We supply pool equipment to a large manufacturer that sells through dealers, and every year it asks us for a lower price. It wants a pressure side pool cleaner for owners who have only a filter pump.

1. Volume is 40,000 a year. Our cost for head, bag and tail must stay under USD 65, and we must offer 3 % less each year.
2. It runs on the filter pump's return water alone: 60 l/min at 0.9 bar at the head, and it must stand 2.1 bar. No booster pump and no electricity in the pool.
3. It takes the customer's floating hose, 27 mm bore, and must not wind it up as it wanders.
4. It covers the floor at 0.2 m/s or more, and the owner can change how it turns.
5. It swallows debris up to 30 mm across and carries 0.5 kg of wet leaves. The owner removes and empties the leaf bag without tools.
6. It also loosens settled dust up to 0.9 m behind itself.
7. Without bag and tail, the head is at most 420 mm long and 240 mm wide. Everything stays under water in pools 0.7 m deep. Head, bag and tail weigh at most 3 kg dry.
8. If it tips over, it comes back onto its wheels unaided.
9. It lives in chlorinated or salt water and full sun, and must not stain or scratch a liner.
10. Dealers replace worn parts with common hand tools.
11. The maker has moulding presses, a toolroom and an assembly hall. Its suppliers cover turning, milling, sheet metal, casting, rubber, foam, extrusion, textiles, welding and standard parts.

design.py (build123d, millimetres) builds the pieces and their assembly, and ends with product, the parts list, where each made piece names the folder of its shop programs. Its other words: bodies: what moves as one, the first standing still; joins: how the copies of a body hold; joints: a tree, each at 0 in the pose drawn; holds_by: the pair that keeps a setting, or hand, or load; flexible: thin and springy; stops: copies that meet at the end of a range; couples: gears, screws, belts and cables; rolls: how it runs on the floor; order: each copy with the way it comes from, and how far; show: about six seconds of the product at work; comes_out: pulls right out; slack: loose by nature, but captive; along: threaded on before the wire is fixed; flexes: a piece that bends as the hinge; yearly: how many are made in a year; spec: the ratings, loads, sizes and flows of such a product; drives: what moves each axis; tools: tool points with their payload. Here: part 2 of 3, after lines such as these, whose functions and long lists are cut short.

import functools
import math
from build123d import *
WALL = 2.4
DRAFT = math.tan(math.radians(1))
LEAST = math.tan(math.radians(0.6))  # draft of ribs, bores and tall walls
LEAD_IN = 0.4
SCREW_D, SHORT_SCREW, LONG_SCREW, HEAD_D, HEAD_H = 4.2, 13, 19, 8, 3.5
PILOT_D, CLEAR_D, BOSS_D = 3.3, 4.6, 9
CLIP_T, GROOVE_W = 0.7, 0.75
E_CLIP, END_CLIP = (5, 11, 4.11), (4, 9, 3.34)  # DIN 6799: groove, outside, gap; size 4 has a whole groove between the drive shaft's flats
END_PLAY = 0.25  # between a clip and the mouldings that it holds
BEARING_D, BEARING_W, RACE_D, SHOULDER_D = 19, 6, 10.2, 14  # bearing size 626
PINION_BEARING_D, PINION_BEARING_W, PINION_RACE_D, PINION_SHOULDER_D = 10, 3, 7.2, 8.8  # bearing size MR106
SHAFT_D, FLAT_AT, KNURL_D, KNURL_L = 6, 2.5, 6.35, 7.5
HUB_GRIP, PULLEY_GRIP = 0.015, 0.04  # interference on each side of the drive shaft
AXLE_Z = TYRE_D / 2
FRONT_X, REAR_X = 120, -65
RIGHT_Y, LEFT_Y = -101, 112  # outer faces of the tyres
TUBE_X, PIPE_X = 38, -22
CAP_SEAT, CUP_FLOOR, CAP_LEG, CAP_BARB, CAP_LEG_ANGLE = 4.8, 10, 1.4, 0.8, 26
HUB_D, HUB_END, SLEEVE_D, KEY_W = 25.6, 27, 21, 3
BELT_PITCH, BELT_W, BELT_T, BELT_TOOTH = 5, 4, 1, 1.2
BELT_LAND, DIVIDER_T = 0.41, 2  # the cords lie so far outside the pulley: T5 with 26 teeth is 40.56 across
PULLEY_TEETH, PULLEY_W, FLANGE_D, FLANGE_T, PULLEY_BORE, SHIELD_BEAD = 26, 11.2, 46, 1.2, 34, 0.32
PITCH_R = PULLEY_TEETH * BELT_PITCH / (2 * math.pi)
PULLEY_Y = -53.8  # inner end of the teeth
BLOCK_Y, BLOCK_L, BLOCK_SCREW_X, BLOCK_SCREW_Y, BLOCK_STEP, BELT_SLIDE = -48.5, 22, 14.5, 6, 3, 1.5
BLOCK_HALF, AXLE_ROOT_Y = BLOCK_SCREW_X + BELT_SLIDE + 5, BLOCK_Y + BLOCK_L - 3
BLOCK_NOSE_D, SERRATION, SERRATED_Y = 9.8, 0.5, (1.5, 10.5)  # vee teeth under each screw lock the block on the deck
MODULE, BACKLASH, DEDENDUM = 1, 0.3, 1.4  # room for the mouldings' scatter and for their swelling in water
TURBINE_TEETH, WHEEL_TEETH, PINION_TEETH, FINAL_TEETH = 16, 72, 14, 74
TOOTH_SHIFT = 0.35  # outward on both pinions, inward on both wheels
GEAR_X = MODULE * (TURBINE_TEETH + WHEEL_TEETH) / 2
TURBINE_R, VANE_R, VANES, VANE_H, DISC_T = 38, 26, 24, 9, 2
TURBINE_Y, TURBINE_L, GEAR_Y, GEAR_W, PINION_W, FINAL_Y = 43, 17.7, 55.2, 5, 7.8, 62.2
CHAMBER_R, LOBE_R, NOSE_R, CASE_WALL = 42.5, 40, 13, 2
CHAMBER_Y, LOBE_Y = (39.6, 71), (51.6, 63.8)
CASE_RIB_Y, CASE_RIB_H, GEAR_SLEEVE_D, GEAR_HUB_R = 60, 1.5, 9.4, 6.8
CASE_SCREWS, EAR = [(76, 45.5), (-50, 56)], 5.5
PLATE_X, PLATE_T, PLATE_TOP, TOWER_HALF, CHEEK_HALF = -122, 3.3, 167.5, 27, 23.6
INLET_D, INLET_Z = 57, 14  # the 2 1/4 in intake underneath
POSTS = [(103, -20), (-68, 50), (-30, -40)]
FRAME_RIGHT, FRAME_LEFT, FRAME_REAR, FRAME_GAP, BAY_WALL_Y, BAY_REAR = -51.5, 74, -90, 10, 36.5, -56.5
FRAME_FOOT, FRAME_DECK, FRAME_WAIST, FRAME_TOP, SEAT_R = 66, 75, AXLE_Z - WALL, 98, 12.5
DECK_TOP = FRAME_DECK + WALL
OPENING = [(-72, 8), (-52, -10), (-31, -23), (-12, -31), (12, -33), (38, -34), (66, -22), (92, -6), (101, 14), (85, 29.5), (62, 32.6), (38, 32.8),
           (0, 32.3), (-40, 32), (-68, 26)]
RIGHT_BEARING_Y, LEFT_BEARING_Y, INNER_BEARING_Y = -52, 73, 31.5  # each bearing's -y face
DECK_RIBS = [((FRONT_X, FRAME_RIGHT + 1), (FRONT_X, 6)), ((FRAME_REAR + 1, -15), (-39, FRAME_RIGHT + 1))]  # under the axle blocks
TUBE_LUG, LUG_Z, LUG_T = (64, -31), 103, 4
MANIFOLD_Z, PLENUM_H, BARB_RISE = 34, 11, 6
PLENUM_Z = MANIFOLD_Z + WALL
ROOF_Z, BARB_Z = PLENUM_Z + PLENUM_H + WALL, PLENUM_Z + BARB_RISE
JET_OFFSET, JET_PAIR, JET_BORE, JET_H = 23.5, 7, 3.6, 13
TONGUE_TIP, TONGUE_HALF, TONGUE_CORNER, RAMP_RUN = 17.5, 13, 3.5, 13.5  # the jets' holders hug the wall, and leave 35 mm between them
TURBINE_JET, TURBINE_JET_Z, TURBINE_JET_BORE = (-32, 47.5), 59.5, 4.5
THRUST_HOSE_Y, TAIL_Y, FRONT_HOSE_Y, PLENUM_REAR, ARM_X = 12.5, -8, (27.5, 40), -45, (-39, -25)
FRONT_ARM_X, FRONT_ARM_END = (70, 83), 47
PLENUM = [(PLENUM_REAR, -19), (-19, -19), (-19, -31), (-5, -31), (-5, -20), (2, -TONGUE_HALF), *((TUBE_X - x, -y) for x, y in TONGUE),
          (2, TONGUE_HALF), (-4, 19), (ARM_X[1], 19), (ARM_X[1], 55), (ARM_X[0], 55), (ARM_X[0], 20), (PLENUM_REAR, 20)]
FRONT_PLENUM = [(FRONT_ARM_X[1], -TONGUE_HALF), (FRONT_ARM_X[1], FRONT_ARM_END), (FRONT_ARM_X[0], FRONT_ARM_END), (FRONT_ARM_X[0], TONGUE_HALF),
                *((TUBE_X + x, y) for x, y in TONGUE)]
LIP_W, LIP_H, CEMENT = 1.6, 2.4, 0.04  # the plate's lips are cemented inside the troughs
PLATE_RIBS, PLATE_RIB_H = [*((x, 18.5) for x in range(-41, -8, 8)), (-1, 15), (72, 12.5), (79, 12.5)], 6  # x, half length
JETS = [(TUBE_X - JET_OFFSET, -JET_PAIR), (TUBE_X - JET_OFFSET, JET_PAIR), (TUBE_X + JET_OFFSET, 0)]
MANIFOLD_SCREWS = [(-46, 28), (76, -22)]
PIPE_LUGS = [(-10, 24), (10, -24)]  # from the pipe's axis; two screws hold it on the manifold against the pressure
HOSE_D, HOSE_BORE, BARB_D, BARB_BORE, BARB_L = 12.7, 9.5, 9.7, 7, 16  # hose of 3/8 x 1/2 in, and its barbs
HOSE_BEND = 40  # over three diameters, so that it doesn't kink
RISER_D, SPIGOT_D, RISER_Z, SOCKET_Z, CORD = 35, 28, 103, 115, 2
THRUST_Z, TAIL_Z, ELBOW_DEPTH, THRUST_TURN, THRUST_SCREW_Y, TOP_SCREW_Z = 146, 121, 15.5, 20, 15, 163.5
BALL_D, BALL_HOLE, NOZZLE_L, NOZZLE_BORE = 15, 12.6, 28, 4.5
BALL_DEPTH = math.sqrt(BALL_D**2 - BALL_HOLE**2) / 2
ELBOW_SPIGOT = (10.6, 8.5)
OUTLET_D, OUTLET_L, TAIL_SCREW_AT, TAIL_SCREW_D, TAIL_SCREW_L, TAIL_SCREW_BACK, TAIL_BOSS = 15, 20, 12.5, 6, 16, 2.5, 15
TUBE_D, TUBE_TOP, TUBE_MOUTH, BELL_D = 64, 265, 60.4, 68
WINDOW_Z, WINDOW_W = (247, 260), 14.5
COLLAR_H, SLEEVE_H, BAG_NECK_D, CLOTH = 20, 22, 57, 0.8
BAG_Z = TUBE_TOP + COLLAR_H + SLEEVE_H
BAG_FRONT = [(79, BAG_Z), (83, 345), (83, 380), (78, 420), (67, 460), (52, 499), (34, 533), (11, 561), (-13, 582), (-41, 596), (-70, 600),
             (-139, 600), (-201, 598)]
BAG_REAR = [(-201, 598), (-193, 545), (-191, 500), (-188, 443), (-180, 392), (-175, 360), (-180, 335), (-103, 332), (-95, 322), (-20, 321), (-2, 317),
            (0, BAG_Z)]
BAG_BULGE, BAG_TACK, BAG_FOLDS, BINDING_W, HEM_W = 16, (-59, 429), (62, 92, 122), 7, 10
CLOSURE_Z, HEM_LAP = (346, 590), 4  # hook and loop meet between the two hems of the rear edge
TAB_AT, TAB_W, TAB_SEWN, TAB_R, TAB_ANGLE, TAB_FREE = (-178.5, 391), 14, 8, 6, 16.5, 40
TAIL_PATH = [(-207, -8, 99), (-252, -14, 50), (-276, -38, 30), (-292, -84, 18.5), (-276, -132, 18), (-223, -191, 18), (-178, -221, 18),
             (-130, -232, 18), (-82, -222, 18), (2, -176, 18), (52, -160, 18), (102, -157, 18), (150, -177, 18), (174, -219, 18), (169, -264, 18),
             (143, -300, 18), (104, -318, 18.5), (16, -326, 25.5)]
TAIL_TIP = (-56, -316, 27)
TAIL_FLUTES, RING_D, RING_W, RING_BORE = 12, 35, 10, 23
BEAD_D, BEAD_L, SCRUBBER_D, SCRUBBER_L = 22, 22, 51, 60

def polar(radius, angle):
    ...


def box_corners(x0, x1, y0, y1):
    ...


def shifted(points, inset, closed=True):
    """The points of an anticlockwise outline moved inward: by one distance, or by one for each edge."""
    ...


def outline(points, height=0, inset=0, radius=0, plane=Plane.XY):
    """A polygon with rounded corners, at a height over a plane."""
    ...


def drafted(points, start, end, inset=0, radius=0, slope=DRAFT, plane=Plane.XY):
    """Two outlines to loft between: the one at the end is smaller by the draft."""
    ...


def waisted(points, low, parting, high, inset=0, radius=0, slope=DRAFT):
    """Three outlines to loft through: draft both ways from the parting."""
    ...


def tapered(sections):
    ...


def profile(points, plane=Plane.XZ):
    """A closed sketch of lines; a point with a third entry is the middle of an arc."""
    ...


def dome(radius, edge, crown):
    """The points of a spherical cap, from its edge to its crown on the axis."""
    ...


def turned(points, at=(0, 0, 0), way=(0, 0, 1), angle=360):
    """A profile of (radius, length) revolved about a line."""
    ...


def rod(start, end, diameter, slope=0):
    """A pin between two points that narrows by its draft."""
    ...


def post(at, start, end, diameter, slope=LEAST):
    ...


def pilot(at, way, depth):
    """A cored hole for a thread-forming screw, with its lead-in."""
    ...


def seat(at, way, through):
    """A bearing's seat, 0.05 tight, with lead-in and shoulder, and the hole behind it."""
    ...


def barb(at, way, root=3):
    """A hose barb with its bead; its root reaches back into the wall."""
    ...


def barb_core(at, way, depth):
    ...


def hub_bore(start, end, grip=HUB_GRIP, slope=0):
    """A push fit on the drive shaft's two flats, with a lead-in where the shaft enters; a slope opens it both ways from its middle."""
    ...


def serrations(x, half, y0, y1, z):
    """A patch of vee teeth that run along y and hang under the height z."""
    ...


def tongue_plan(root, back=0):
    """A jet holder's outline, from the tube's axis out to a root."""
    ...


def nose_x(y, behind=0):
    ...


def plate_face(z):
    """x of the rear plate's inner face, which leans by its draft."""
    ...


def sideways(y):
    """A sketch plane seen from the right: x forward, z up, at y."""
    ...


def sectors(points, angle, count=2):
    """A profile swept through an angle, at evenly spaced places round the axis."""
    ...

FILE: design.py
# ======== Filter bag
def collar_cores():
    step = COLLAR_H - WALL
    return post((0, 0), WINDOW_Z[0] - TUBE_TOP, step, 56.6), post((0, 0), COLLAR_H + SLEEVE_H, step, BAG_NECK_D - 3.6)


def make_bag_collar():
    """Two prongs spring from the top of the finger pads; two barbs bite the cloth under the sleeve."""
    r, spigot, low, catch = TUBE_D / 2, TUBE_MOUTH / 2 - 0.3, WINDOW_Z[0] - TUBE_TOP + 0.6, WINDOW_Z[1] - TUBE_TOP - 0.3
    prong, slit, root, neck = WINDOW_W / 2 - 0.5, 1.3, COLLAR_H - 3, BAG_NECK_D / 2 + 0.03
    barbs = [p for z in (COLLAR_H + 5, COLLAR_H + 12) for p in ((neck, z), (neck + 0.35, z + 0.1), (neck + 0.35, z + 0.6), (neck, z + 3))]
    with BuildPart() as collar:
        outside = [(spigot - 0.5, -9), (spigot, -8.5), (spigot, -0.05), (r - 0.4, 0.2), (r, 0.6), (r, COLLAR_H - 0.8), (r - 0.4, COLLAR_H - 0.4),
                   (neck, COLLAR_H)]
        revolve(profile([(0, -9), *outside, *barbs, (neck, COLLAR_H + SLEEVE_H - 2.5), (neck - 0.5, COLLAR_H + SLEEVE_H - 2),
                         (0, COLLAR_H + SLEEVE_H - 2)]), Axis.Z)
        for side in (1, -1):
            for edge in (prong, -prong - slit):
                loft(drafted(box_corners(edge - 0.12, edge + slit + 0.12, low - 1, root + 0.12), side * (r + 1), side * (r - 7), plane=Plane.XZ),
                     ruled=True, mode=Mode.SUBTRACT)
            extrude(outline(box_corners(-prong - slit, prong + slit, 2, root), side * (r - 1.4), plane=Plane.XZ), amount=3, dir=(0, -side, 0),
                    mode=Mode.SUBTRACT)
        button = turned([(0, low), (spigot - 0.4, low), (spigot + 1.4, low + 5), (spigot + 1.4, catch - 0.2), (spigot - 0.4, catch), (0, catch)])
        add(button & Solid.make_box(2 * prong, 2 * TUBE_D, 30, Plane((-prong, -TUBE_D, low - 1))))
        for side in (1, -1):  # a round dimple in each button
            add(turned([(0, -2), (4.5, -2), *dome(4.5, 0, 0.9)], (0, side * (spigot + 1.4), catch - 5.5), (0, -side, 0)), mode=Mode.SUBTRACT)
        add(list(collar_cores()), mode=Mode.SUBTRACT)
    return collar.part


def make_bag_sleeve():
    r, bore = TUBE_D / 2, BAG_NECK_D / 2 + CLOTH - 0.22
    with BuildPart() as sleeve:
        revolve(profile([(bore + 0.7, 0), (r, 0), (r - 0.22, SLEEVE_H - 0.6), (r - 0.8, SLEEVE_H), (bore, SLEEVE_H), (bore + 0.22, 0.6)]), Axis.Z)
    return sleeve.part


BAG_NECK_H = SLEEVE_H + 8


def make_bag_neck():
    with BuildPart() as neck:
        with BuildSketch():
            Circle(BAG_NECK_D / 2 + CLOTH)
            Circle(BAG_NECK_D / 2, mode=Mode.SUBTRACT)
        extrude(amount=BAG_NECK_H)
    return neck.part


def inside_by(point, polygon):
    """How far a point lies inside a polygon; 0 outside it."""
    (x, y), near, within = point, math.inf, False
    for (ax, ay), (bx, by) in zip(polygon, polygon[1:] + polygon[:1]):
        t = min(max(((x - ax) * (bx - ax) + (y - ay) * (by - ay)) / ((bx - ax) ** 2 + (by - ay) ** 2), 0), 1)
        near = min(near, math.dist(point, (ax + t * (bx - ax), ay + t * (by - ay))))
        within ^= (ay > y) != (by > y) and x < ax + (y - ay) * (bx - ax) / (by - ay)
    return near * within


def eased(t):
    t = min(max(t, 0), 1)
    return t * t * (3 - 2 * t)


def bag_cushion(x, z):
    """How far the cloth stands off the seam: a cushion, drawn in at the tack."""
    depth = inside_by((x, z), [(BAG_FRONT[0][0], BAG_Z - 40), *BAG_FRONT, *BAG_REAR[1:], (0, BAG_Z - 40)]) - HEM_W - 2
    reach, angle = math.dist((x, z), BAG_TACK), math.degrees(math.atan2(z - BAG_TACK[1], x - BAG_TACK[0]))
    folds = sum(math.exp(-((math.radians(angle - fold) * reach / 9) ** 2)) for fold in BAG_FOLDS) * eased(reach / 50)
    return BAG_BULGE * eased(depth / 60) * (1 - 0.9 * math.exp(-((reach / 34) ** 2))) * (1 - 0.22 * folds)


GATHER_R, GATHER_FOLD = BAG_NECK_D / 2 + CLOTH + 0.1, 1.5
GATHER_ANGLE = math.acos(GATHER_FOLD / (GATHER_R + GATHER_FOLD))
GATHER_L, GATHER_HALF = (GATHER_R + GATHER_FOLD) * GATHER_ANGLE, (GATHER_R + GATHER_FOLD) * math.sin(GATHER_ANGLE)


def gathered(run):
    """A panel's lower edge, so far from its crown: half round the neck, then a tight fold into the seam, which lies on the sleeve's rim."""
    if run < GATHER_R * GATHER_ANGLE:
        return GATHER_R * math.sin(run / GATHER_R), GATHER_R * math.cos(run / GATHER_R)
    turn = max(GATHER_L - run, 0) / GATHER_FOLD
    return GATHER_HALF - GATHER_FOLD * math.sin(turn) + max(run - GATHER_L, 0), GATHER_FOLD * (1 - math.cos(turn))


def bag_point(run, z):
    """A point of the right panel's inner face, laid in x and y with its bulge along z: the round neck runs into the cushion."""
    off, round_neck = gathered(abs(run))
    share, spread = eased((z - BAG_Z - 9) / 60), run - (GATHER_L - GATHER_HALF) * (2 * eased(0.5 + run / 120) - 1)
    x = TUBE_X + math.copysign(off, run) * (1 - share) + spread * share
    return Vector(x, z, (round_neck**3 * (1 - share) ** 2 + (bag_cushion(x, z) * eased((z - BAG_Z - 9) / 30)) ** 3) ** (1 / 3))


def bag_section(z, offsets):
    """A section of the right panel: one curve for each offset from its inner face."""
    near = [*range(5, 41, 5), *(GATHER_L + step for step in (-4.3, -3, -2.2, -1.5, -0.75, 0, 0.8, 2, 4, 7, 11, 16, 23))]
    runs = [*range(-262, -77, 8), *(-run for run in near[::-1]), 0, *near]
    points = [bag_point(run, z) for run in runs]
    normals = [(bag_point(run + 0.1, z) - bag_point(run - 0.1, z)).cross(bag_point(run, z + 1) - bag_point(run, z - 1)).normalized() for run in runs]
    return [Edge.make_spline([p + n * offset for p, n in zip(points, normals)], parameters=runs) for offset in offsets]


BAG_ROWS = range(BAG_Z - 3, 612, 6)


def edge_band(edge, outer, inner, height):
    """A strip that follows an edge of the bag, between two distances from it."""
    return outline([*shifted(edge, outer, closed=False), *shifted(edge, inner, closed=False)[::-1]], height)


def mouth_band(outer, inner, height=0, more=0):
    """A strip along the bag's rear edge, where it opens for emptying."""
    span = outline(box_corners(2 * BAG_REAR[0][0], 0, CLOSURE_Z[0] - more, CLOSURE_Z[1] + more), height)
    return (edge_band(BAG_REAR[:7], outer, inner, height) & span).face()


def bag_outline(height, inset=0):
    """A panel's edge; at the rear it is cut back for the closure."""
    points = [(x, z, height) for x, z in shifted([*BAG_FRONT, *BAG_REAR[1:]], inset)]
    rear = [*points[len(BAG_FRONT) - 1 :], points[0]]
    whole = Face(Wire([Edge.make_spline(points[: len(BAG_FRONT)]), *(Edge.make_line(a, b) for a, b in zip(rear, rear[1:]))]))
    return (whole - mouth_band(-2, HEM_W + inset, height, inset)).face()


@functools.cache
def make_right_panel():
    with BuildPart() as panel:
        curves = [bag_section(z, (0, CLOTH)) for z in BAG_ROWS]
        add(Solid.make_loft([Wire([inner, Edge.make_line(inner @ 1, outer @ 1), outer, Edge.make_line(outer @ 0, inner @ 0)])
                             for inner, outer in curves], ruled=True))
        extrude(bag_outline(-5), amount=50, dir=(0, 0, 1), mode=Mode.INTERSECT)
    return panel.part


def make_left_panel():
    with BuildPart() as panel:
        add(mirror(make_right_panel(), Plane.XY, mode=Mode.PRIVATE))
    return panel.part


def make_bag_binding():
    """Tape folded over the seam along the bag's front and top."""
    seam = Edge.make_spline(BAG_FRONT)
    leg = [(BINDING_W, CLOTH), (BINDING_W, 2 * CLOTH), (-CLOTH, 2 * CLOTH)]
    fold = [(0, CLOTH), *leg, *((x, -y) for x, y in leg[::-1]), (0, -CLOTH)]
    with BuildPart() as binding:
        sweep(profile(fold, Plane(seam @ 0, x_dir=Vector(0, 0, 1).cross(seam % 0), z_dir=seam % 0)), seam)
    return binding.part


def make_foot_binding():
    """Tape folded over the seam along the bag's underside."""
    edge = BAG_REAR[6:-2]
    with BuildPart() as binding:
        extrude(edge_band(edge, -CLOTH, HEM_W, -2 * CLOTH), amount=4 * CLOTH, dir=(0, 0, 1))
        extrude(edge_band(edge, 0, HEM_W + 1, -CLOTH), amount=2 * CLOTH, dir=(0, 0, 1), mode=Mode.SUBTRACT)
    return binding.part


def mouth_tape(width, side):
    with BuildPart() as tape:
        extrude(mouth_band(0, width), amount=CLOTH, dir=(0, 0, side))
    return tape.part


def make_hook_tape():
    return mouth_tape(HEM_W, 1)


def make_loop_tape():
    return mouth_tape(HEM_W, -1)


def make_bag_hem():
    """It laps a panel's rear edge outside, and carries the hook or the loop tape on its inner face."""
    return mouth_tape(HEM_W + HEM_LAP, 1)


def make_bag_tab():
    """Sewn flat on the hem, from where it stands off the panel."""
    thick, hinge = 2 * CLOTH, Vector(TAB_SEWN, TAB_R + 2 * CLOTH)
    side = []
    for r in (TAB_R + thick, TAB_R):
        start, middle, end = (hinge + polar(r, turn - 90) for turn in (0, TAB_ANGLE / 2, TAB_ANGLE))
        tip = end + polar(TAB_FREE, TAB_ANGLE)
        side.append([(0, start.Y), (start.X, start.Y), (middle.X, middle.Y, "arc"), (end.X, end.Y), (tip.X, tip.Y)])
    with BuildPart() as tab:
        extrude(profile([*side[0], *side[1][::-1]]), amount=TAB_W / 2, both=True)
    return tab.part


# ======== Sweep tail
def hose_line(start, way, through, end, way_out, lead_out, lead=BARB_L + 1):
    """A hose's centre line: straight at both ends, and two arcs from each point to the next."""
    way, way_out = Vector(way).normalized(), Vector(way_out).normalized()
    points = [Vector(start) + way * lead, *map(Vector, through), Vector(end) - way_out * lead_out]
    ways = [way, *(((b - a) / (b - a).length ** 2 + (c - b) / (c - b).length ** 2).normalized() for a, b, c in zip(points, points[1:], points[2:])),
            way_out]
    edges = [Edge.make_line(start, points[0])]
    for a, b, u, v in zip(points, points[1:], ways, ways[1:]):
        run, both, bend = b - a, u + v, 2 * (1 - u.dot(v))
        reach = (math.sqrt(run.dot(both) ** 2 + bend * run.dot(run)) - run.dot(both)) / bend
        joint = (a + b + (u - v) * reach) / 2
        edges += [Edge.make_tangent_arc(a, u, joint), Edge.make_tangent_arc(joint, run - both * reach, b)]
    return Wire([*edges, Edge.make_line(points[-1], end)])


@functools.cache
def tail_line():
    last = Vector(TAIL_TIP) - Vector(TAIL_PATH[-1])
    return hose_line((PLATE_X - OUTLET_L - 1, TAIL_Y, TAIL_Z), (-1, 0, 0), TAIL_PATH[:-1], TAIL_TIP, last, lead_out=last.length)


def on_tail(distance, way=1):
    line = tail_line()
    t = distance / line.length
    return Location(Plane(line @ t, z_dir=(line % t) * way))


def make_tail_hose():
    r, step = HOSE_D / 2, 360 / TAIL_FLUTES
    start = Plane(tail_line() @ 0, z_dir=(-1, 0, 0))
    with BuildPart() as hose:
        fluted = profile([p for k in range(TAIL_FLUTES) for p in (polar(r - 0.4, k * step), (*polar(r, (k + 0.5) * step), "arc"))], start)
        sweep(Face(fluted.outer_wire(), [Wire.make_circle(HOSE_BORE / 2, start)]), tail_line())
    return hose.part


def make_tail_collar():
    r, half, grip = BEAD_D / 2, BEAD_L / 2, HOSE_D / 2 - 0.15
    with BuildPart() as collar:
        revolve(profile([(grip + 1, -half), (r - 0.7, -half), (r, 0.8 - half), (r - 0.15, half - 7), (r - 0.9, half - 3.2, "arc"), (grip + 1.8, half),
                         (grip + 1, half), (grip + 0.05, 3), (grip, 0), (grip + 0.05, -3)]), Axis.Z)
    return collar.part


def make_wear_ring():
    r, bore, half = RING_D / 2, RING_BORE / 2, RING_W / 2
    with BuildPart() as ring:
        revolve(profile([(bore + 0.1, -half), (r - 4, -half), (r, 0, "arc"), (r - 4, half), (bore + 0.1, half), (bore, 0)]), Axis.Z)
        with BuildSketch():  # three lobes ride on the hose
            with PolarLocations(HOSE_D / 2 + 0.4 + 4, 3):
                Circle(4)
        extrude(amount=half - 1.5, both=True)
    return ring.part


def make_scrubber():
    """It is caught between two collars, of which the last lies sunk in its end."""
    r, bore, half, pocket = SCRUBBER_D / 2, HOSE_D / 2 - 0.9, SCRUBBER_L / 2, BEAD_D / 2 - 0.4
    with BuildPart() as scrubber:
        with BuildSketch(Plane.XZ) as section:
            Polygon((bore + 0.5, -half), (r - 0.5, -half), (r, 0), (r - 0.5, half), (pocket + 0.4, half), (pocket, half - BEAD_L),
                    (bore + 0.15, half - BEAD_L), (bore, 0), align=None)
            fillet([v for v in section.vertices() if v.X > r / 2 and abs(v.Y) > 1], 5)
        revolve(axis=Axis.Z)
    return scrubber.part


# ======== Frame
def frame_edge(y):
    return nose_x(y, FRAME_GAP), y


BAY_Y = (BAY_WALL_Y + WALL + 0.1, FRAME_LEFT - WALL - 0.1)
FRAME = [frame_edge(FRAME_RIGHT), frame_edge(FRAME_LEFT), (FRAME_REAR + 20, FRAME_LEFT), (FRAME_REAR, BAY_Y[0]), (FRAME_REAR, FRAME_RIGHT)]
MAIN_ROOM = [frame_edge(FRAME_RIGHT), frame_edge(BAY_Y[0]), *FRAME[3:]]
CORNER_ROOM = [(BAY_REAR, BAY_WALL_Y), (BAY_REAR, FRAME_LEFT), FRAME[2], (FRAME_REAR - 1.4, BAY_WALL_Y)]
BAY = [(nose_x(BAY_Y[0], FRAME_GAP + 2.9), BAY_Y[0]), (nose_x(BAY_Y[1], FRAME_GAP + 2.9), BAY_Y[1]), (BAY_REAR, BAY_Y[1]), (BAY_REAR, BAY_Y[0])]
OUTER_SEATS = [(0, LEFT_BEARING_Y + BEARING_W, -1), (GEAR_X, LEFT_BEARING_Y + BEARING_W, -1), (0, RIGHT_BEARING_Y, 1)]  # x, y of the mouth, way in
BLOCK_SCREWS = [(x + side * BLOCK_SCREW_X, BLOCK_Y + BLOCK_SCREW_Y) for x in (FRONT_X, REAR_X) for side in (1, -1)]


def seat_boss(x, y, shrink=0, flat=None):
    """The outline round a bearing seat: round above the axle, and round or flat below the parting."""
    r = SEAT_R - shrink
    under = [(x - r - 0.2, flat), (x + r + 0.2, flat)] if flat else [(x - r, FRAME_WAIST), (x, FRAME_WAIST - r + 1.5, "arc"), (x + r, FRAME_WAIST)]
    return profile([*under, (x + r, AXLE_Z), (x, AXLE_Z + r, "arc"), (x - r, AXLE_Z)], sideways(y))


def frame_cores():
    """The bearing seats, and the window through which the inner seat's core is drawn."""
    seats = [seat((x, y, AXLE_Z), (0, way, 0), BEARING_W + 3.4) for x, y, way in OUTER_SEATS]
    inner = seat((GEAR_X, INNER_BEARING_Y, AXLE_Z), (0, 1, 0), BEARING_W + 2.5)
    r, length = BEARING_D / 2 + LEAD_IN, INNER_BEARING_Y - RIGHT_BEARING_Y + 1
    return [*seats, inner + turned([(0, 0), (r + 0.1, 0), (r, 5), (r, length), (0, length)], (GEAR_X, RIGHT_BEARING_Y - 1, AXLE_Z), (0, 1, 0))]


def shaft_slots():
    """Open slots: for each axle, with room to tension its belt, and over each bearing seat, so that both shafts are laid in with their gears."""
    axle, shaft, sleeve = BLOCK_NOSE_D / 2 + BELT_SLIDE + 0.6, SHAFT_D / 2 + 0.6, GEAR_SLEEVE_D / 2 + 0.6
    left = (BAY_Y[1] - 1, LEFT_BEARING_Y + BEARING_W + 1)
    slots = [*((x, axle, (FRAME_RIGHT - 1, FRAME_RIGHT + 3.2), BLOCK_NOSE_D / 2 + 0.6) for x in (FRONT_X, REAR_X)),
             (0, 5.3, (BAY_WALL_Y - 1, BAY_WALL_Y + 3.2), 4), (0, shaft, (RIGHT_BEARING_Y - 1, RIGHT_BEARING_Y + BEARING_W + 3), 0),
             (0, shaft, left, 0), (GEAR_X, shaft, (INNER_BEARING_Y - 1, BAY_Y[0] + 0.8), 0), (GEAR_X, sleeve, left, 0)]
    return [tapered(drafted(box_corners(x - half, x + half, *ys), AXLE_Z + SEAT_R + 1, AXLE_Z - below)) for x, half, ys, below in slots]


def deck_opening():
    return Face(Wire([Edge.make_spline([(x, y, FRAME_DECK) for x, y in OPENING], periodic=True)]))


def make_frame():
    swell = (FRAME_WAIST - FRAME_DECK) * LEAST
    with BuildPart() as frame:
        loft(waisted(FRAME, FRAME_FOOT, FRAME_WAIST, FRAME_TOP, slope=LEAST), ruled=True)
        for room in (MAIN_ROOM, CORNER_ROOM):
            loft(drafted(room, FRAME_TOP, DECK_TOP, WALL - 0.1, slope=LEAST), ruled=True, mode=Mode.SUBTRACT)
            loft(drafted(room, FRAME_FOOT, FRAME_DECK, WALL - swell, slope=LEAST), ruled=True, mode=Mode.SUBTRACT)
        loft(waisted(BAY, FRAME_FOOT, FRAME_WAIST, FRAME_TOP, slope=-LEAST), ruled=True, mode=Mode.SUBTRACT)
        extrude(deck_opening(), amount=WALL, dir=(0, 0, 1), mode=Mode.SUBTRACT)
        # shelves for the turbine housing
        shelves = [[(64, BAY_Y[0] - 1), (nose_x(BAY_Y[0], FRAME_GAP + 1), BAY_Y[0] - 1), (nose_x(LOBE_Y[0] - 1, FRAME_GAP + 1), LOBE_Y[0] - 1),
                    (64, LOBE_Y[0] - 1)], box_corners(BAY_REAR - 1, -CHAMBER_R - 1.5, BAY_Y[0] - 1, BAY_Y[1] + 1)]
        for shelf, at in zip(shelves, CASE_SCREWS):
            extrude(outline(shelf, FRAME_WAIST), amount=WALL, dir=(0, 0, -1))
            add(post(at, FRAME_WAIST - 1, FRAME_WAIST - 17, BOSS_D))
            add(pilot((*at, FRAME_WAIST), (0, 0, -1), 15), mode=Mode.SUBTRACT)
        # bosses round the bearing seats
        for x, y, way in [*OUTER_SEATS, (GEAR_X, RIGHT_BEARING_Y, 1)]:
            extrude(seat_boss(x, y), amount=2 if way > 0 else y - BAY_Y[1] - 0.4, dir=(0, way, 0))
        for x, root, tip in ((0, FRAME_RIGHT + 1, RIGHT_BEARING_Y + BEARING_W + 2), (GEAR_X, BAY_Y[0] - 0.4, INNER_BEARING_Y)):
            extrude(seat_boss(x, root, flat=FRAME_DECK), amount=tip - root, dir=(0, 1, 0))
            lean = math.copysign(1, tip - root)
            face = [(tip, FRAME_DECK + 0.01), (tip + lean, FRAME_DECK + 0.01), (tip + lean, FRAME_TOP + 3), (tip - lean * 26 * LEAST, FRAME_TOP + 3)]
            add(Solid.extrude(profile(face, Plane.YZ.offset(x - SEAT_R - 1)), (2 * SEAT_R + 2, 0, 0)) & Solid.make_box(400, 400, 40,
                Plane((-200, -200, DECK_TOP))), mode=Mode.SUBTRACT)
            hollow = tapered(drafted(box_corners(x - SEAT_R + 2, x + SEAT_R - 2, *sorted((tip - 2 * lean, tip - 4.8 * lean))), FRAME_DECK,
                                     FRAME_WAIST))
            add(hollow - rod((x, root, AXLE_Z), (x, tip, AXLE_Z), 2 * SEAT_R - 1.6), mode=Mode.SUBTRACT)
        add([*frame_cores(), *shaft_slots()], mode=Mode.SUBTRACT)
        for a, b in DECK_RIBS:
            along = Plane(a, x_dir=Vector(b) - Vector(a), z_dir=(0, 0, 1))
            loft(drafted(box_corners(0, math.dist(a, b), -1, 1), FRAME_DECK + 1, FRAME_FOOT, slope=LEAST, plane=along), ruled=True)
        for at in BLOCK_SCREWS:
            add(post(at, FRAME_DECK + 1, DECK_TOP - 14, BOSS_D - 0.4))
            add(pilot((*at, DECK_TOP), (0, 0, -1), 12), mode=Mode.SUBTRACT)
            add(serrations(at[0], 5 + BELT_SLIDE, BLOCK_Y + SERRATED_Y[0] - 0.5, BLOCK_Y + SERRATED_Y[1] + 0.5, DECK_TOP), mode=Mode.SUBTRACT)
        add(post(TUBE_LUG, FRAME_DECK + 1, LUG_Z, BOSS_D))
        add([pilot((*TUBE_LUG, LUG_Z), (0, 0, -1), 16), post(TUBE_LUG, FRAME_DECK, LUG_Z - 18, 4.6)], mode=Mode.SUBTRACT)
        add([post(at, FRAME_DECK, DECK_TOP, CLEAR_D, 0) for at in POSTS], mode=Mode.SUBTRACT)
    return frame.part


# ======== Turbine housing: its origin is on the drive shaft, at the product's y = 0
def case_body(side, wall):
    """The round chamber, the narrow lobe ahead of it and the hump over the gear shaft: the upper half, or the lower."""
    parts = []
    for x, r, (y0, y1) in ((0, CHAMBER_R, CHAMBER_Y), (GEAR_X, LOBE_R, LOBE_Y), (GEAR_X, NOSE_R, CHAMBER_Y)):
        lean = 50 * LEAST
        slab = [(y0 + wall, 0), (y1 - wall, 0), (y1 - wall - lean, side * 50), (y0 + wall + lean, side * 50)]
        parts.append(rod((x, y0 - 1, 0), (x, y1 + 1, 0), 2 * (r - wall)) & Solid.extrude(profile(slab, Plane.YZ.offset(-60)), (160, 0, 0)))
    return parts[0] + parts[1:]


def case_notches():
    """Ways for the two shafts through the side walls."""
    return [rod((x, y - 3, 0), (x, y + 3, 0), d) for x, d in ((0, 15.4), (GEAR_X, 12)) for y in CHAMBER_Y]


def case_half(side):
    (front_x, front_y), (rear_x, rear_y) = CASE_SCREWS
    with BuildPart() as half:
        add(case_body(side, 0))
        for ear in (box_corners(front_x - 9, front_x + EAR, front_y - EAR, LOBE_Y[0] + 1),
                    box_corners(rear_x - EAR, 1 - CHAMBER_R, rear_y - 9, rear_y + 9)):
            extrude(outline(ear, radius=1), amount=WALL, dir=(0, 0, side))
        add(case_body(side, CASE_WALL), mode=Mode.SUBTRACT)
        add([*case_notches(), *(post(at, -WALL, WALL, CLEAR_D, 0) for at in CASE_SCREWS)], mode=Mode.SUBTRACT)
    return half.part


def case_ports():
    """The hole for the turbine jet, and the outlet for spent water."""
    return [post(TURBINE_JET, -15, -CHAMBER_R - 3, 10.4),
            tapered(drafted(box_corners(-12, 18, TURBINE_Y + 1, LOBE_Y[0] - 0.5), -25, -CHAMBER_R - 3, radius=2))]


def make_upper_case():
    with BuildPart() as case:
        add(case_half(1))
        rib = [(CHAMBER_R - 1, -1.3), (CHAMBER_R + CASE_RIB_H, -0.6), (CHAMBER_R + CASE_RIB_H, 0.6), (CHAMBER_R - 1, 1.3)]
        add(turned(rib, (0, CASE_RIB_Y, 0), (0, 1, 0)) & Solid.make_box(100, 100, 50, Plane((-50, 0, 0))))  # round the chamber
        add(case_body(1, CASE_WALL), mode=Mode.SUBTRACT)
    return case.part


def make_lower_case():
    with BuildPart() as case:
        add(case_half(-1))
        add(case_ports(), mode=Mode.SUBTRACT)
    return case.part


# ======== Turbine and gears; z runs to the left along the shaft
def spur(teeth, z, shift, phase=0):
    """Involute teeth of 20 degrees, with a tooth, or at phase 0.5 a gap, on +x."""
    pitch, pressure = MODULE * teeth / 2, math.radians(20)
    base, tip, root = pitch * math.cos(pressure), pitch + (1 + shift) * MODULE, pitch - (DEDENDUM - shift) * MODULE
    thick = (math.pi * MODULE - BACKLASH) / 2 + 2 * shift * MODULE * math.tan(pressure)

    def half(r):
        roll = math.acos(min(base / r, 1))
        return math.degrees(thick / (2 * pitch) + math.tan(pressure) - pressure - math.tan(roll) + roll)

    low, points = max(base, root), []
    for k in range(teeth):
        middle = 360 * (k + phase) / teeth
        flank = [(root, half(root))] * (low > root + 0.1) + [(low if low > root + 0.1 else root, half(low)),
            ((low + tip) / 2, half((low + tip) / 2), "arc"), (tip, half(tip))]
        points += [(*polar(r, middle - a), *arc) for r, a, *arc in flank] + [(*polar(r, middle + a), *arc) for r, a, *arc in flank[::-1]]
    return profile(points, Plane.XY.offset(z))


def turbine_core():
    return post((0, 0), BEARING_W, TURBINE_L - PINION_BEARING_W, PINION_SHOULDER_D + 0.2)


def make_turbine():
    """It runs on two ball bearings: one in its hub, and a small one in the pinion, under the teeth's load."""
    hub, r = BEARING_D + 5, PINION_BEARING_D / 2 - 0.025
    with BuildPart() as turbine:
        add([post((0, 0), VANE_H, VANE_H + DISC_T, 2 * TURBINE_R, 0), post((0, 0), VANE_H, 0, hub)])
        for k in range(VANES):
            loft([Rot(0, 0, 360 * k / VANES) * s for s in drafted(box_corners(VANE_R, TURBINE_R - 0.1, -0.85, 0.85), VANE_H, 0)], ruled=True)
        extrude(spur(TURBINE_TEETH, VANE_H + DISC_T, TOOTH_SHIFT), amount=TURBINE_L - VANE_H - DISC_T, dir=(0, 0, 1))
        add([seat((0, 0, 0), (0, 0, 1), VANE_H - 0.5), post((0, 0), BEARING_W, VANE_H - 0.5, SHOULDER_D + 2), turbine_core(),
             turned([(0, 0), (r + 0.3, 0), (r, 0.3), (r, PINION_BEARING_W), (0, PINION_BEARING_W)], (0, 0, TURBINE_L), (0, 0, -1))], mode=Mode.SUBTRACT)
    return turbine.part


def gear_web(teeth, hub, low):
    """The two hollows that leave a rim, a hub and a web between them."""
    rim = MODULE * teeth / 2 - 4.7
    return [turned([(hub, z0), (rim, z0), (rim - 0.1, z1), (hub + 0.1, z1)]) for z0, z1 in ((low, low + 1.3), (low + GEAR_W, low + GEAR_W - 1.3))]


def make_compound_gear():
    """Moulded on its shaft's knurl; its sleeve is the shoulder for the outer bearing."""
    with BuildPart() as gear:
        extrude(spur(WHEEL_TEETH, 0, -TOOTH_SHIFT, 0.5), amount=GEAR_W, dir=(0, 0, 1))
        under, over = gear_web(WHEEL_TEETH, GEAR_HUB_R, 0)[0], gear_web(WHEEL_TEETH, 8.8, 0)[1]
        add([under, over], mode=Mode.SUBTRACT)
        extrude(spur(PINION_TEETH, GEAR_W, TOOTH_SHIFT), amount=PINION_W, dir=(0, 0, 1))
        add(post((0, 0), GEAR_W + PINION_W, LEFT_BEARING_Y - 0.1 - GEAR_Y, GEAR_SLEEVE_D, DRAFT))
        add(Pos(0, 0, -GEAR_Y) * make_gear_shaft(), mode=Mode.SUBTRACT)
    return gear.part


FINAL_HUB = (TURBINE_Y + TURBINE_L + 0.1 - FINAL_Y, BAY_Y[1] - 1 - FINAL_Y)


def make_final_gear():
    """Moulded on the drive shaft's knurl; its nose is the shoulder for the turbine's small bearing."""
    nose, end = FINAL_HUB
    with BuildPart() as gear:
        extrude(spur(FINAL_TEETH, 0, -TOOTH_SHIFT, 0.5), amount=GEAR_W, dir=(0, 0, 1))
        add(gear_web(FINAL_TEETH, GEAR_HUB_R, 0), mode=Mode.SUBTRACT)
        revolve(profile([(0, nose), (PINION_RACE_D / 2 + 0.3, nose), (5.4, 0), (GEAR_HUB_R - 0.2, GEAR_W), (GEAR_HUB_R - 0.3, end), (0, end)]),
                Axis.Z)
        add(Pos(0, 0, -FINAL_Y) * make_drive_shaft(), mode=Mode.SUBTRACT)
    return gear.part


# ======== Shafts; z is the product's y
RIGHT_CLIP_Y, LEFT_CLIP_Y = PULLEY_Y - PULLEY_W - FLANGE_T - END_PLAY - CLIP_T, LEFT_Y - CUP_FLOOR + END_PLAY
DRIVE_ENDS = (RIGHT_CLIP_Y - 1.4, LEFT_CLIP_Y + CLIP_T + 1.5)
TURBINE_CLIP_Y, GEAR_CLIP_Y = TURBINE_Y - END_PLAY - CLIP_T, LEFT_BEARING_Y + BEARING_W  # each clip's -y face
DRIVE_FLATS = ((DRIVE_ENDS[0], RIGHT_BEARING_Y - 0.05), (LEFT_BEARING_Y + BEARING_W + 0.05, DRIVE_ENDS[1]))  # both bearings sit on the full round
DRIVE_KNURL, GEAR_KNURL = (FINAL_Y, FINAL_Y + KNURL_L), (GEAR_Y + 2, GEAR_Y + 2 + KNURL_L)
GEAR_ENDS = (INNER_BEARING_Y + 0.3, GEAR_CLIP_Y + CLIP_T + 1.2)
WHEEL_BEARINGS = (RIGHT_Y + CUP_FLOOR, PULLEY_Y - 0.2 - BEARING_W)
AXLE_CLIP_Y = WHEEL_BEARINGS[0] - END_PLAY - CLIP_T
AXLE_ENDS = (AXLE_CLIP_Y - 1.5, AXLE_ROOT_Y)


def clip_groove(at, clip=E_CLIP):
    """From, to and diameter."""
    return at - (GROOVE_W - CLIP_T) / 2, at + (GROOVE_W + CLIP_T) / 2, clip[0]


DRIVE_GROOVES = [clip_groove(RIGHT_CLIP_Y, END_CLIP), clip_groove(TURBINE_CLIP_Y), clip_groove(LEFT_CLIP_Y, END_CLIP)]
GEAR_GROOVES = [clip_groove(GEAR_CLIP_Y)]

AXLE_GROOVES = [clip_groove(AXLE_CLIP_Y), (AXLE_ROOT_Y - 6, AXLE_ROOT_Y - 4, E_CLIP[0])]  # the second anchors it in the block; none lies where it bends


def shaft_profile(ends, grooves):
    r, points = SHAFT_D / 2, []
    for z0, z1, d in grooves:
        points += [(r, z0), (d / 2, z0), (d / 2, z1), (r, z1)]
    return profile([(0, ends[0]), (r - LEAD_IN, ends[0]), (r, ends[0] + LEAD_IN), *points, (r, ends[1] - LEAD_IN), (r - LEAD_IN, ends[1]),
                    (0, ends[1])])


def make_drive_shaft():
    with BuildPart() as shaft:
        revolve(shaft_profile(DRIVE_ENDS, DRIVE_GROOVES), Axis.Z)
        add(post((0, 0), *DRIVE_KNURL, KNURL_D, 0))  # knurled, to hold the gear
        for z0, z1 in DRIVE_FLATS:
            for xs in ((FLAT_AT, SHAFT_D), (-SHAFT_D, -FLAT_AT)):
                extrude(outline(box_corners(*xs, -SHAFT_D, SHAFT_D), z0), amount=z1 - z0, dir=(0, 0, 1), mode=Mode.SUBTRACT)
    return shaft.part


def make_gear_shaft():
    with BuildPart() as shaft:
        revolve(shaft_profile(GEAR_ENDS, GEAR_GROOVES), Axis.Z)
        add(post((0, 0), *GEAR_KNURL, KNURL_D, 0))  # knurled, to hold the gear
    return shaft.part


def make_axle():
    with BuildPart() as axle:
        revolve(shaft_profile(AXLE_ENDS, AXLE_GROOVES), Axis.Z)
    return axle.part


AXLE_IN_BLOCK = Location(Plane((0, -BLOCK_Y, 0), x_dir=(1, 0, 0), z_dir=(0, 1, 0)))


def block_slots():
    """The block slides on its screws to tension the belt."""
    half = CLEAR_D / 2 + 0.1
    slots = [box_corners(x - half - BELT_SLIDE, x + half + BELT_SLIDE, BLOCK_SCREW_Y - half, BLOCK_SCREW_Y + half)
             for x in (BLOCK_SCREW_X, -BLOCK_SCREW_X)]
    return [tapered(drafted(slot, 0, DECK_TOP - AXLE_Z - SERRATION, radius=half - 0.2, slope=LEAST)) for slot in slots]


def block_steps():
    """Both ears are lower, so that the screws reach deep enough into the frame."""
    inner = BLOCK_SCREW_X - BELT_SLIDE - HEAD_D / 2 - 1.4
    return [tapered(drafted(box_corners(*sorted((side * inner, side * (BLOCK_HALF + 2))), -2, BLOCK_L + 2), 0, -BLOCK_STEP, slope=3 * DRAFT))
            for side in (1, -1)]


def make_axle_block():
    """Moulded round the axle; its origin is on the axle, at the face toward the wheel."""
    foot, ear, sleeve = DECK_TOP - AXLE_Z, BLOCK_HALF, SHAFT_D / 2 + 2.6
    plan = [(-ear, 0), (ear, 0), (ear, 11.5), (7, BLOCK_L), (-7, BLOCK_L), (-ear, 11.5)]
    with BuildPart() as block:
        loft(drafted(plan, 0, foot, radius=4), ruled=True)
        add(rod((0, -1, 0), (0, BLOCK_L + 1, 0), 2 * sleeve) & tapered(drafted(box_corners(-ear, ear, 0, BLOCK_L), 0, sleeve + 1)))
        for side in (1, -1):
            pocket = [(sleeve + 0.4, 2.2), (BLOCK_SCREW_X - 6.2, 2.2), (BLOCK_SCREW_X - 6.2, 10.8), (BLOCK_SCREW_X + 2, 10.8),
                      (BLOCK_SCREW_X + 2, 12), (sleeve + 0.4, 19.8)]
            loft(drafted([(side * x, y) for x, y in pocket[::side]], 0, foot + WALL, slope=LEAST), ruled=True, mode=Mode.SUBTRACT)
        nose = WHEEL_BEARINGS[1] + BEARING_W - BLOCK_Y  # the wheel's inner bearing stops on it
        add(turned([(0, -1), (BLOCK_NOSE_D / 2, -1), (BLOCK_NOSE_D / 2, -nose - LEAD_IN), (BLOCK_NOSE_D / 2 - LEAD_IN, -nose - 0.05), (0, -nose)],
                   way=(0, -1, 0)))
        add([serrations(side * BLOCK_SCREW_X, 5, *SERRATED_Y, foot) for side in (1, -1)])
        add([*block_slots(), *block_steps()], mode=Mode.SUBTRACT)
        loft(drafted(box_corners(-3.4, 3.4, 2.4, BLOCK_L - 2.4), foot, -sleeve, radius=1), ruled=True, mode=Mode.SUBTRACT)
        add(AXLE_IN_BLOCK * make_axle(), mode=Mode.SUBTRACT)
    return block.part


# ======== Belt drive; a pulley's z runs from its flange along the teeth
def pulley_outline(z, ease=0):
    """T5 teeth with a groove on +x."""
    outer = PITCH_R - BELT_LAND - ease
    groove = [(outer, -1.55 - ease), (outer - BELT_TOOTH - 0.15, -1.02 - ease), (outer - BELT_TOOTH - 0.15, 1.02 + ease), (outer, 1.55 + ease)]
    return profile([polar(r, 360 * k / PULLEY_TEETH + math.degrees(along / outer)) for k in range(PULLEY_TEETH) for r, along in groove],
                   Plane.XY.offset(z))


def pulley_body():
    with BuildPart() as pulley:
        loft([pulley_outline(z, (z - PULLEY_W / 2) * LEAST) for z in (0, PULLEY_W)], ruled=True)  # true to size at mid width
        add(post((0, 0), 0, -FLANGE_T, FLANGE_D, 0))
        r = PULLEY_BORE / 2
        # holds the shield
        lip = [(r, PULLEY_W - 1.4), (r - SHIELD_BEAD, PULLEY_W - 1.1), (r - SHIELD_BEAD + 0.05, PULLEY_W - 0.6), (r + 0.1, PULLEY_W)]
        revolve(profile([(0, 1), (r - 0.15, 1), *lip, (0, PULLEY_W)]), Axis.Z, mode=Mode.SUBTRACT)
    return pulley.part


TRANSFER_HUB = (PULLEY_Y - RIGHT_BEARING_Y + 0.1, PULLEY_W + FLANGE_T)


def make_transfer_pulley():
    back, end = TRANSFER_HUB
    with BuildPart() as pulley:
        add(pulley_body())
        add([post((0, 0), 0, end, RACE_D + 0.1, DRAFT), post((0, 0), 0, back, RACE_D, 0)])
        for k in range(3):
            ribs = [outline(box_corners(4, reach, -half, half), z)
                    for z, reach, half in ((0.5, PULLEY_BORE / 2 - 1.5, 0.85), (PULLEY_W - 3, 6.5, 0.7))]
            loft([Rot(0, 0, 120 * k) * rib for rib in ribs], ruled=True)
        loft(hub_bore(back, end, PULLEY_GRIP, LEAST), ruled=True, mode=Mode.SUBTRACT)
    return pulley.part


def make_wheel_pulley():
    face = PULLEY_Y - PULLEY_W
    end, mouth = RIGHT_Y + CUP_FLOOR + BEARING_W + 2 - face, PULLEY_W - 0.2
    with BuildPart() as pulley:
        add(pulley_body())
        add([post((0, 0), 0, mouth, BEARING_D + 5, DRAFT), post((0, 0), -FLANGE_T, end, SLEEVE_D + 0.04 + 2 * (-FLANGE_T - end) * LEAST)])
        loft(drafted(box_corners(-KEY_W / 2 - 0.08, KEY_W / 2 + 0.08, -HUB_D / 2 + 0.4, HUB_D / 2 - 0.4), -FLANGE_T, RIGHT_Y + HUB_END - 2.9 - face,
                     slope=LEAST), ruled=True)
        add([seat((0, 0, mouth), (0, 0, -1), BEARING_W + 2.5), post((0, 0), end, mouth - BEARING_W - 2, SLEEVE_D - 4)], mode=Mode.SUBTRACT)
    return pulley.part


SHIELD_SKIRT_R, SHIELD_LUGS, SHIELD_LUG_ANGLE = PULLEY_BORE / 2 - SHIELD_BEAD - 0.03, 4, 22


def shield_windows():
    """The steel that forms each barb passes through the disc."""
    r = SHIELD_SKIRT_R
    return sectors([(r - 0.05, -1.5), (r + 1.1, -1.5), (r + 1.2, FLANGE_T), (r - 0.12, FLANGE_T)], SHIELD_LUG_ANGLE + 4, SHIELD_LUGS)


def make_bearing_shield():
    r, bore, tip = SHIELD_SKIRT_R, BLOCK_NOSE_D / 2 + 0.5, SHIELD_SKIRT_R + SHIELD_BEAD
    with BuildPart() as shield:
        skirt = [(r - 1.4, 0), (r - 1.3, -3), (r - 0.3, -3), (r, -2.7), (r, 0)]
        revolve(profile([(bore, 0), *skirt, (FLANGE_D / 2, 0), (FLANGE_D / 2, FLANGE_T), (bore, FLANGE_T)]), Axis.Z)
        add(sectors([(r - 0.5, -1.5), (r - 0.5, -2.6), (r - 0.05, -2.6), (tip, -1.9), (tip, -1.5)], SHIELD_LUG_ANGLE, SHIELD_LUGS))
        add(shield_windows(), mode=Mode.SUBTRACT)
    return shield.part


def make_belt_divider():
    """It slips over the teeth, and floats between the two belts."""
    with BuildPart() as divider:
        add(post((0, 0), -DIVIDER_T / 2, DIVIDER_T / 2, FLANGE_D, 0))
        extrude(pulley_outline(-DIVIDER_T / 2, -0.1), amount=DIVIDER_T, dir=(0, 0, 1), mode=Mode.SUBTRACT)
    return divider.part


def belt_point(along, out, span):
    """The point so far along a belt's pitch line, clockwise from the top of the first pulley, and so far outside it."""
    half = span + math.pi * PITCH_R
    back, along = divmod(along, half)
    x, y = polar(PITCH_R + out, 90 - math.degrees(max(along - span, 0) / PITCH_R))
    x += min(along, span)
    return (span - x, -y) if back else (x, y)


def belt_teeth(span):
    return round(2 * span / BELT_PITCH) + PULLEY_TEETH


def toothed_belt(span):
    tooth = [(-1.325, -BELT_LAND), (-0.888, -BELT_LAND - BELT_TOOTH), (0.888, -BELT_LAND - BELT_TOOTH), (1.325, -BELT_LAND)]
    with BuildPart() as belt:
        with BuildSketch():
            with Locations((span / 2, 0)):
                SlotCenterToCenter(span, 2 * (PITCH_R - BELT_LAND + BELT_T))
            add(profile([belt_point((k + 0.5) * BELT_PITCH + along, out, span) for k in range(belt_teeth(span)) for along, out in tooth][::-1],
                        Plane.XY), mode=Mode.SUBTRACT)
        extrude(amount=BELT_W / 2, both=True)
    return belt.part


def make_long_belt():
    return toothed_belt(FRONT_X)


def make_short_belt():
    return toothed_belt(-REAR_X)


# ======== Manifold, venturi and jets
MANIFOLD_BARBS = [((PLENUM_REAR, THRUST_HOSE_Y, BARB_Z), (-1, 0, 0)), ((PLENUM_REAR, TAIL_Y, BARB_Z), (-1, 0, 0)),
                  ((ARM_X[1], FRONT_HOSE_Y[0], BARB_Z), (1, 0, 0))]
FRONT_BARB = ((FRONT_ARM_X[0], FRONT_HOSE_Y[1], BARB_Z), (-1, 0, 0))
JET_FLANGE, JET_D, TROUGH_WALL, RETAINER_ROOT = 9, 6.8, WALL - 0.15, INLET_D / 2 + WALL


def plenum_box(plan):
    """An upturned trough; the manifold plate closes it."""
    with BuildPart() as box:
        loft(waisted(plan, PLENUM_Z, BARB_Z, ROOF_Z, radius=2), ruled=True)
        extrude(outline(plan, PLENUM_Z, TROUGH_WALL, 1), amount=PLENUM_H, dir=(0, 0, 1), taper=1, mode=Mode.SUBTRACT)
    return box.part


def jet_hole(at):
    return turned([(0, ROOF_Z - WALL), (JET_D / 2, ROOF_Z - WALL), (JET_D / 2, ROOF_Z - 1), (JET_FLANGE / 2 + 0.1, ROOF_Z - 1),
                   (JET_FLANGE / 2 + 0.1, ROOF_Z), (0, ROOF_Z)], (*at, 0))


def make_manifold():
    r, spigot, ceiling = RISER_D / 2, SPIGOT_D / 2, ROOF_Z - WALL
    with BuildPart() as manifold:
        add(plenum_box(PLENUM))
        riser = [(r, ROOF_Z), (r - 1, RISER_Z), (spigot + 0.03, RISER_Z), (spigot - 0.17, SOCKET_Z - 0.6), (spigot - 0.7, SOCKET_Z)]
        add(turned([(0, ROOF_Z), *riser, (0, SOCKET_Z)], (PIPE_X, 0, 0)))
        bore = [(r - WALL, ceiling), (r - WALL - 1, RISER_Z - WALL), (spigot - 2, RISER_Z - WALL), (spigot - 2.25, SOCKET_Z)]
        add(turned([(0, ceiling), *bore, (0, SOCKET_Z)], (PIPE_X, 0, 0)), mode=Mode.SUBTRACT)
        for x, y in PIPE_LUGS:
            at = (PIPE_X + x, y)
            add(post(at, ROOF_Z, LUG_Z, BOSS_D + 1))
            add([post(at, ceiling, LUG_Z - 18.5, 6), pilot((*at, LUG_Z), (0, 0, -1), 16)], mode=Mode.SUBTRACT)
        add(post(TURBINE_JET, ROOF_Z, TURBINE_JET_Z, 8.4, 3 * DRAFT))
        add(post(TURBINE_JET, ceiling, TURBINE_JET_Z, TURBINE_JET_BORE + 1, 0.5 / (TURBINE_JET_Z - ceiling)), mode=Mode.SUBTRACT)
        add([barb(at, way, 1) for at, way in MANIFOLD_BARBS])
        add([*(barb_core(at, way, WALL + 0.6) for at, way in MANIFOLD_BARBS), *map(jet_hole, JETS[:2])], mode=Mode.SUBTRACT)
    return manifold.part


def make_front_jet_body():
    with BuildPart() as body:
        add(plenum_box(FRONT_PLENUM))
        add(barb(*FRONT_BARB, 1))
        add([barb_core(*FRONT_BARB, WALL + 0.6), jet_hole(JETS[2])], mode=Mode.SUBTRACT)
    return body.part


def make_manifold_plate():
    with BuildPart() as plate:
        with BuildSketch(Plane.XY.offset(MANIFOLD_Z)):
            with Locations((TUBE_X, 0)):
                Circle(INLET_D / 2 + WALL + LIP_W + 0.2)
                Circle(INLET_D / 2, mode=Mode.SUBTRACT)
            add([outline(plan, radius=2) for plan in (PLENUM, FRONT_PLENUM)])
            for (x, y), root in zip(MANIFOLD_SCREWS, ((ARM_X[0] + 3, 16), (MANIFOLD_SCREWS[1][0], 2 - TONGUE_HALF))):
                SlotArc(Edge.make_line((x, y), root), BOSS_D + 2)
            with Locations(*MANIFOLD_SCREWS):
                Circle(CLEAR_D / 2, mode=Mode.SUBTRACT)
        extrude(amount=WALL)
        for plan in (PLENUM, FRONT_PLENUM):  # lips that locate the troughs and widen their seams
            lip = extrude(outline(plan, PLENUM_Z, TROUGH_WALL + CEMENT, 1), amount=LIP_H, dir=(0, 0, 1), taper=1, mode=Mode.PRIVATE)
            add(lip - Solid.extrude(outline(plan, PLENUM_Z, TROUGH_WALL + LIP_W, 0.5), (0, 0, LIP_H)))
        for x, half in PLATE_RIBS:  # ribs keep the plate from bowing under the pressure, which would peel the seams
            loft(drafted(box_corners(x - 0.9, x + 0.9, -half, half), MANIFOLD_Z, MANIFOLD_Z - PLATE_RIB_H), ruled=True)
        r = INLET_D / 2 + WALL + CEMENT
        pilot_lip = [(r, 0), (r + LIP_W, 0), (r + LIP_W - 0.05, LIP_H), (r + LEAD_IN, LIP_H), (r + 0.02, LIP_H - LEAD_IN)]
        add([Pos(TUBE_X, 0, PLENUM_Z) * Rot(0, 0, 90) * arc for arc in sectors(pilot_lip, 110)])  # two arcs centre the venturi
    return plate.part


def venturi_notches():
    """The venturi straddles the two jet holders and their retainers."""
    return [tapered(drafted(box_corners(*sorted((side * 20, side * 36)), -TONGUE_HALF - 0.25, TONGUE_HALF + 0.25), 0, ROOF_Z + WALL - PLENUM_Z + 0.05))
            for side in (1, -1)]


def make_venturi():
    r, top = INLET_D / 2, SOCKET_Z - PLENUM_Z
    with BuildPart() as venturi:
        revolve(profile([(r, 0), (r + WALL, 0), (r + WALL - top * 0.0097, top - 0.5), (r + WALL - top * 0.0097 - 0.5, top), (r - top * 0.0097, top)]),
                Axis.Z)
        add(venturi_notches(), mode=Mode.SUBTRACT)
    return venturi.part


def make_jet():
    r = JET_D / 2
    with BuildPart() as jet:
        revolve(profile([(2.4, -WALL), (r - 0.35, -WALL), (r - 0.1, 0.3 - WALL), (r - 0.1, -1), (JET_FLANGE / 2, -1), (JET_FLANGE / 2, 0), (r, 0),
                         (r - 0.4, JET_H), (JET_BORE / 2, JET_H)]), Axis.Z)
    return jet.part


def make_jet_retainer():
    """Its origin is on the tube's axis."""
    with BuildPart() as retainer:
        with BuildSketch():
            add(outline(tongue_plan(RETAINER_ROOT), inset=0.15, radius=2))
            with Locations((JET_OFFSET, 0)):
                SlotCenterToCenter(2 * JET_PAIR, JET_D + 0.3, rotation=90, mode=Mode.SUBTRACT)
        extrude(amount=WALL)
    return retainer.part


# ======== Thrust jet and tail outlet; z runs forward from the rear plate, and barbs point along -x
ELBOW_REACH, ELBOW_D, THRUST_D = 12, 13, 20.6
THRUST_EARS = [polar(THRUST_SCREW_Y, 90 * side - THRUST_TURN) for side in (1, -1)]
THRUST_BARB, TAIL_BARB = ((-ELBOW_REACH, 0, ELBOW_DEPTH), (-1, 0, 0)), ((-ELBOW_REACH + 3, 0, ELBOW_DEPTH), (-1, 0, 0))
THRUST_RING = (12, CORD)
THRUST_RING_AT = BALL_DEPTH + math.sqrt(((BALL_D + CORD) / 2 - 0.35) ** 2 - (sum(THRUST_RING) / 2) ** 2)


def make_thrust_housing():
    r, ledge, end = THRUST_D / 2, THRUST_RING_AT + CORD / 2, ELBOW_DEPTH + 8
    with BuildPart() as housing:
        revolve(profile([(0, -1), (r - 0.2, -1), (r, ELBOW_DEPTH), (r - 0.1, end - 2), (r - 2, end), (0, end)]), Axis.Z)
        add([post(at, ELBOW_DEPTH, -1, BOSS_D - 0.6) for at in THRUST_EARS])
        loft([Rot(0, 0, -THRUST_TURN) * s for s in drafted(box_corners(-1.3, 1.3, -THRUST_SCREW_Y, THRUST_SCREW_Y), ELBOW_DEPTH, -1, slope=LEAST)],
             ruled=True)
        add(barb(*THRUST_BARB, 4))
        revolve(profile([(0, -1), (8.1, -1), (8, ledge), (6.6, ledge), (6.45, end - WALL), (0, end - WALL)]), Axis.Z, mode=Mode.SUBTRACT)
        add([barb_core(*THRUST_BARB, 7), *(pilot((*at, -0.1), (0, 0, 1), ELBOW_DEPTH - 2.4) for at in THRUST_EARS)], mode=Mode.SUBTRACT)
        split(bisect_by=Plane((0, 0, 0), z_dir=(*polar(LEAST, -THRUST_TURN), 1)))  # it sits on the plate's drafted face
    return housing.part


def make_thrust_nozzle():
    """Its origin is the ball's centre, and it blows along -z."""
    r, mouth, neck = BALL_D / 2, 3.7, 4.5
    with BuildPart() as nozzle:
        ball = [(mouth, math.sqrt(r * r - mouth * mouth)), (r, 0, "arc"), (neck, -math.sqrt(r * r - neck * neck))]
        revolve(profile([*ball, (neck - 0.4, 0.5 - NOZZLE_L), (neck - 0.9, -NOZZLE_L), (NOZZLE_BORE / 2, -NOZZLE_L), (mouth - 0.1, 0)]), Axis.Z)
    return nozzle.part


def elbow_core():
    return post((0, 0), -ELBOW_SPIGOT[1], ELBOW_DEPTH + 4.3, 8.1)


def make_tail_elbow():
    r, spigot, end = ELBOW_D / 2, ELBOW_SPIGOT[0] / 2, ELBOW_DEPTH + ELBOW_D / 2
    with BuildPart() as elbow:
        revolve(profile([(0, -ELBOW_SPIGOT[1]), (spigot - LEAD_IN, -ELBOW_SPIGOT[1]), (spigot, LEAD_IN - ELBOW_SPIGOT[1]), (spigot, 0.08), (r, 0.08),
                         (r, end - 2), (r - 2, end), (0, end)]), Axis.Z)
        add(barb(*TAIL_BARB, 5))
        add([elbow_core(), barb_core(*TAIL_BARB, 8)], mode=Mode.SUBTRACT)
    return elbow.part


def outlet_cores():
    """Here z runs rearward from the plate's outer face."""
    socket = ELBOW_SPIGOT[0] / 2 + 0.05
    front = turned([(0, 0), (socket + 0.06, 0), (socket, 6), (3.3, 6), (3.15, OUTLET_L), (0, OUTLET_L)])
    return front, barb_core((0, 0, OUTLET_L), (0, 0, 1), 0), rod((-TAIL_BOSS, 0, TAIL_SCREW_AT), (0, 0, TAIL_SCREW_AT), TAIL_SCREW_D)


def make_tail_outlet():
    with BuildPart() as outlet:
        revolve(profile([(0, 0), (OUTLET_D / 2, 0), (OUTLET_D / 2, 6), (ELBOW_D / 2, 7), (ELBOW_D / 2, OUTLET_L), (0, OUTLET_L)]), Axis.Z)
        add([barb((0, 0, OUTLET_L), (0, 0, 1)), rod((0, 0, TAIL_SCREW_AT), (-TAIL_BOSS, 0, TAIL_SCREW_AT), 11.5)])
        add(list(outlet_cores()), mode=Mode.SUBTRACT)
    return outlet.part


def on_plate(y, z, turn=0):
    """A fitting's place on the rear plate's inner face, with its barb downward."""
    return Location(Plane((plate_face(z), y, z), x_dir=(0, 0, 1), z_dir=(1, 0, 0))) * Rot(0, 0, turn)


THRUST_PLACE, ELBOW_PLACE = on_plate(0, THRUST_Z, THRUST_TURN), on_plate(TAIL_Y, TAIL_Z)
OUTLET_PLACE = Location(Plane((PLATE_X, TAIL_Y, TAIL_Z), x_dir=(0, 0, 1), z_dir=(-1, 0, 0)))


def placed(place, at, way):
    return (place * Pos(at)).position, (place * Pos(way)).position - place.position


BARBS = [placed(Location(), *MANIFOLD_BARBS[0]), placed(THRUST_PLACE, *THRUST_BARB), placed(Location(), *MANIFOLD_BARBS[1]),
         placed(ELBOW_PLACE, *TAIL_BARB),
         placed(Location(), *MANIFOLD_BARBS[2]), placed(Location(), *FRONT_BARB),
         placed(OUTLET_PLACE, (0, 0, OUTLET_L), (0, 0, 1))]  # both ends of each hose in turn


def hose_corners(number):
    """Where the straights of an inner hose meet: the rear hoses rise to their elbows, and the front one steps aside round the venturi."""
    (a, u), (b, v) = BARBS[2 * number : 2 * number + 2]
    if number == 2:
        return [a + u * (BARB_L + 11), Vector(a.X + BARB_L + 36, b.Y, b.Z)]
    knee = [b + v * ((a.Y - b.Y) / v.Y)] if number == 0 else []
    return [Vector([b, *knee][-1].X, a.Y, a.Z), *knee]


def inner_line(number):
    (a, u), (b, v) = BARBS[2 * number : 2 * number + 2]
    with BuildLine() as line:
        FilletPolyline(a + u, *hose_corners(number), b + v, radius=HOSE_BEND)
    return line.wire()


def inner_hose(number):
    line = inner_line(number)
    with BuildPart() as hose:
        with BuildSketch(Plane(line @ 0, z_dir=line % 0)):
            Circle(HOSE_D / 2)
            Circle(HOSE_BORE / 2, mode=Mode.SUBTRACT)
        sweep(path=line)
    return hose.part
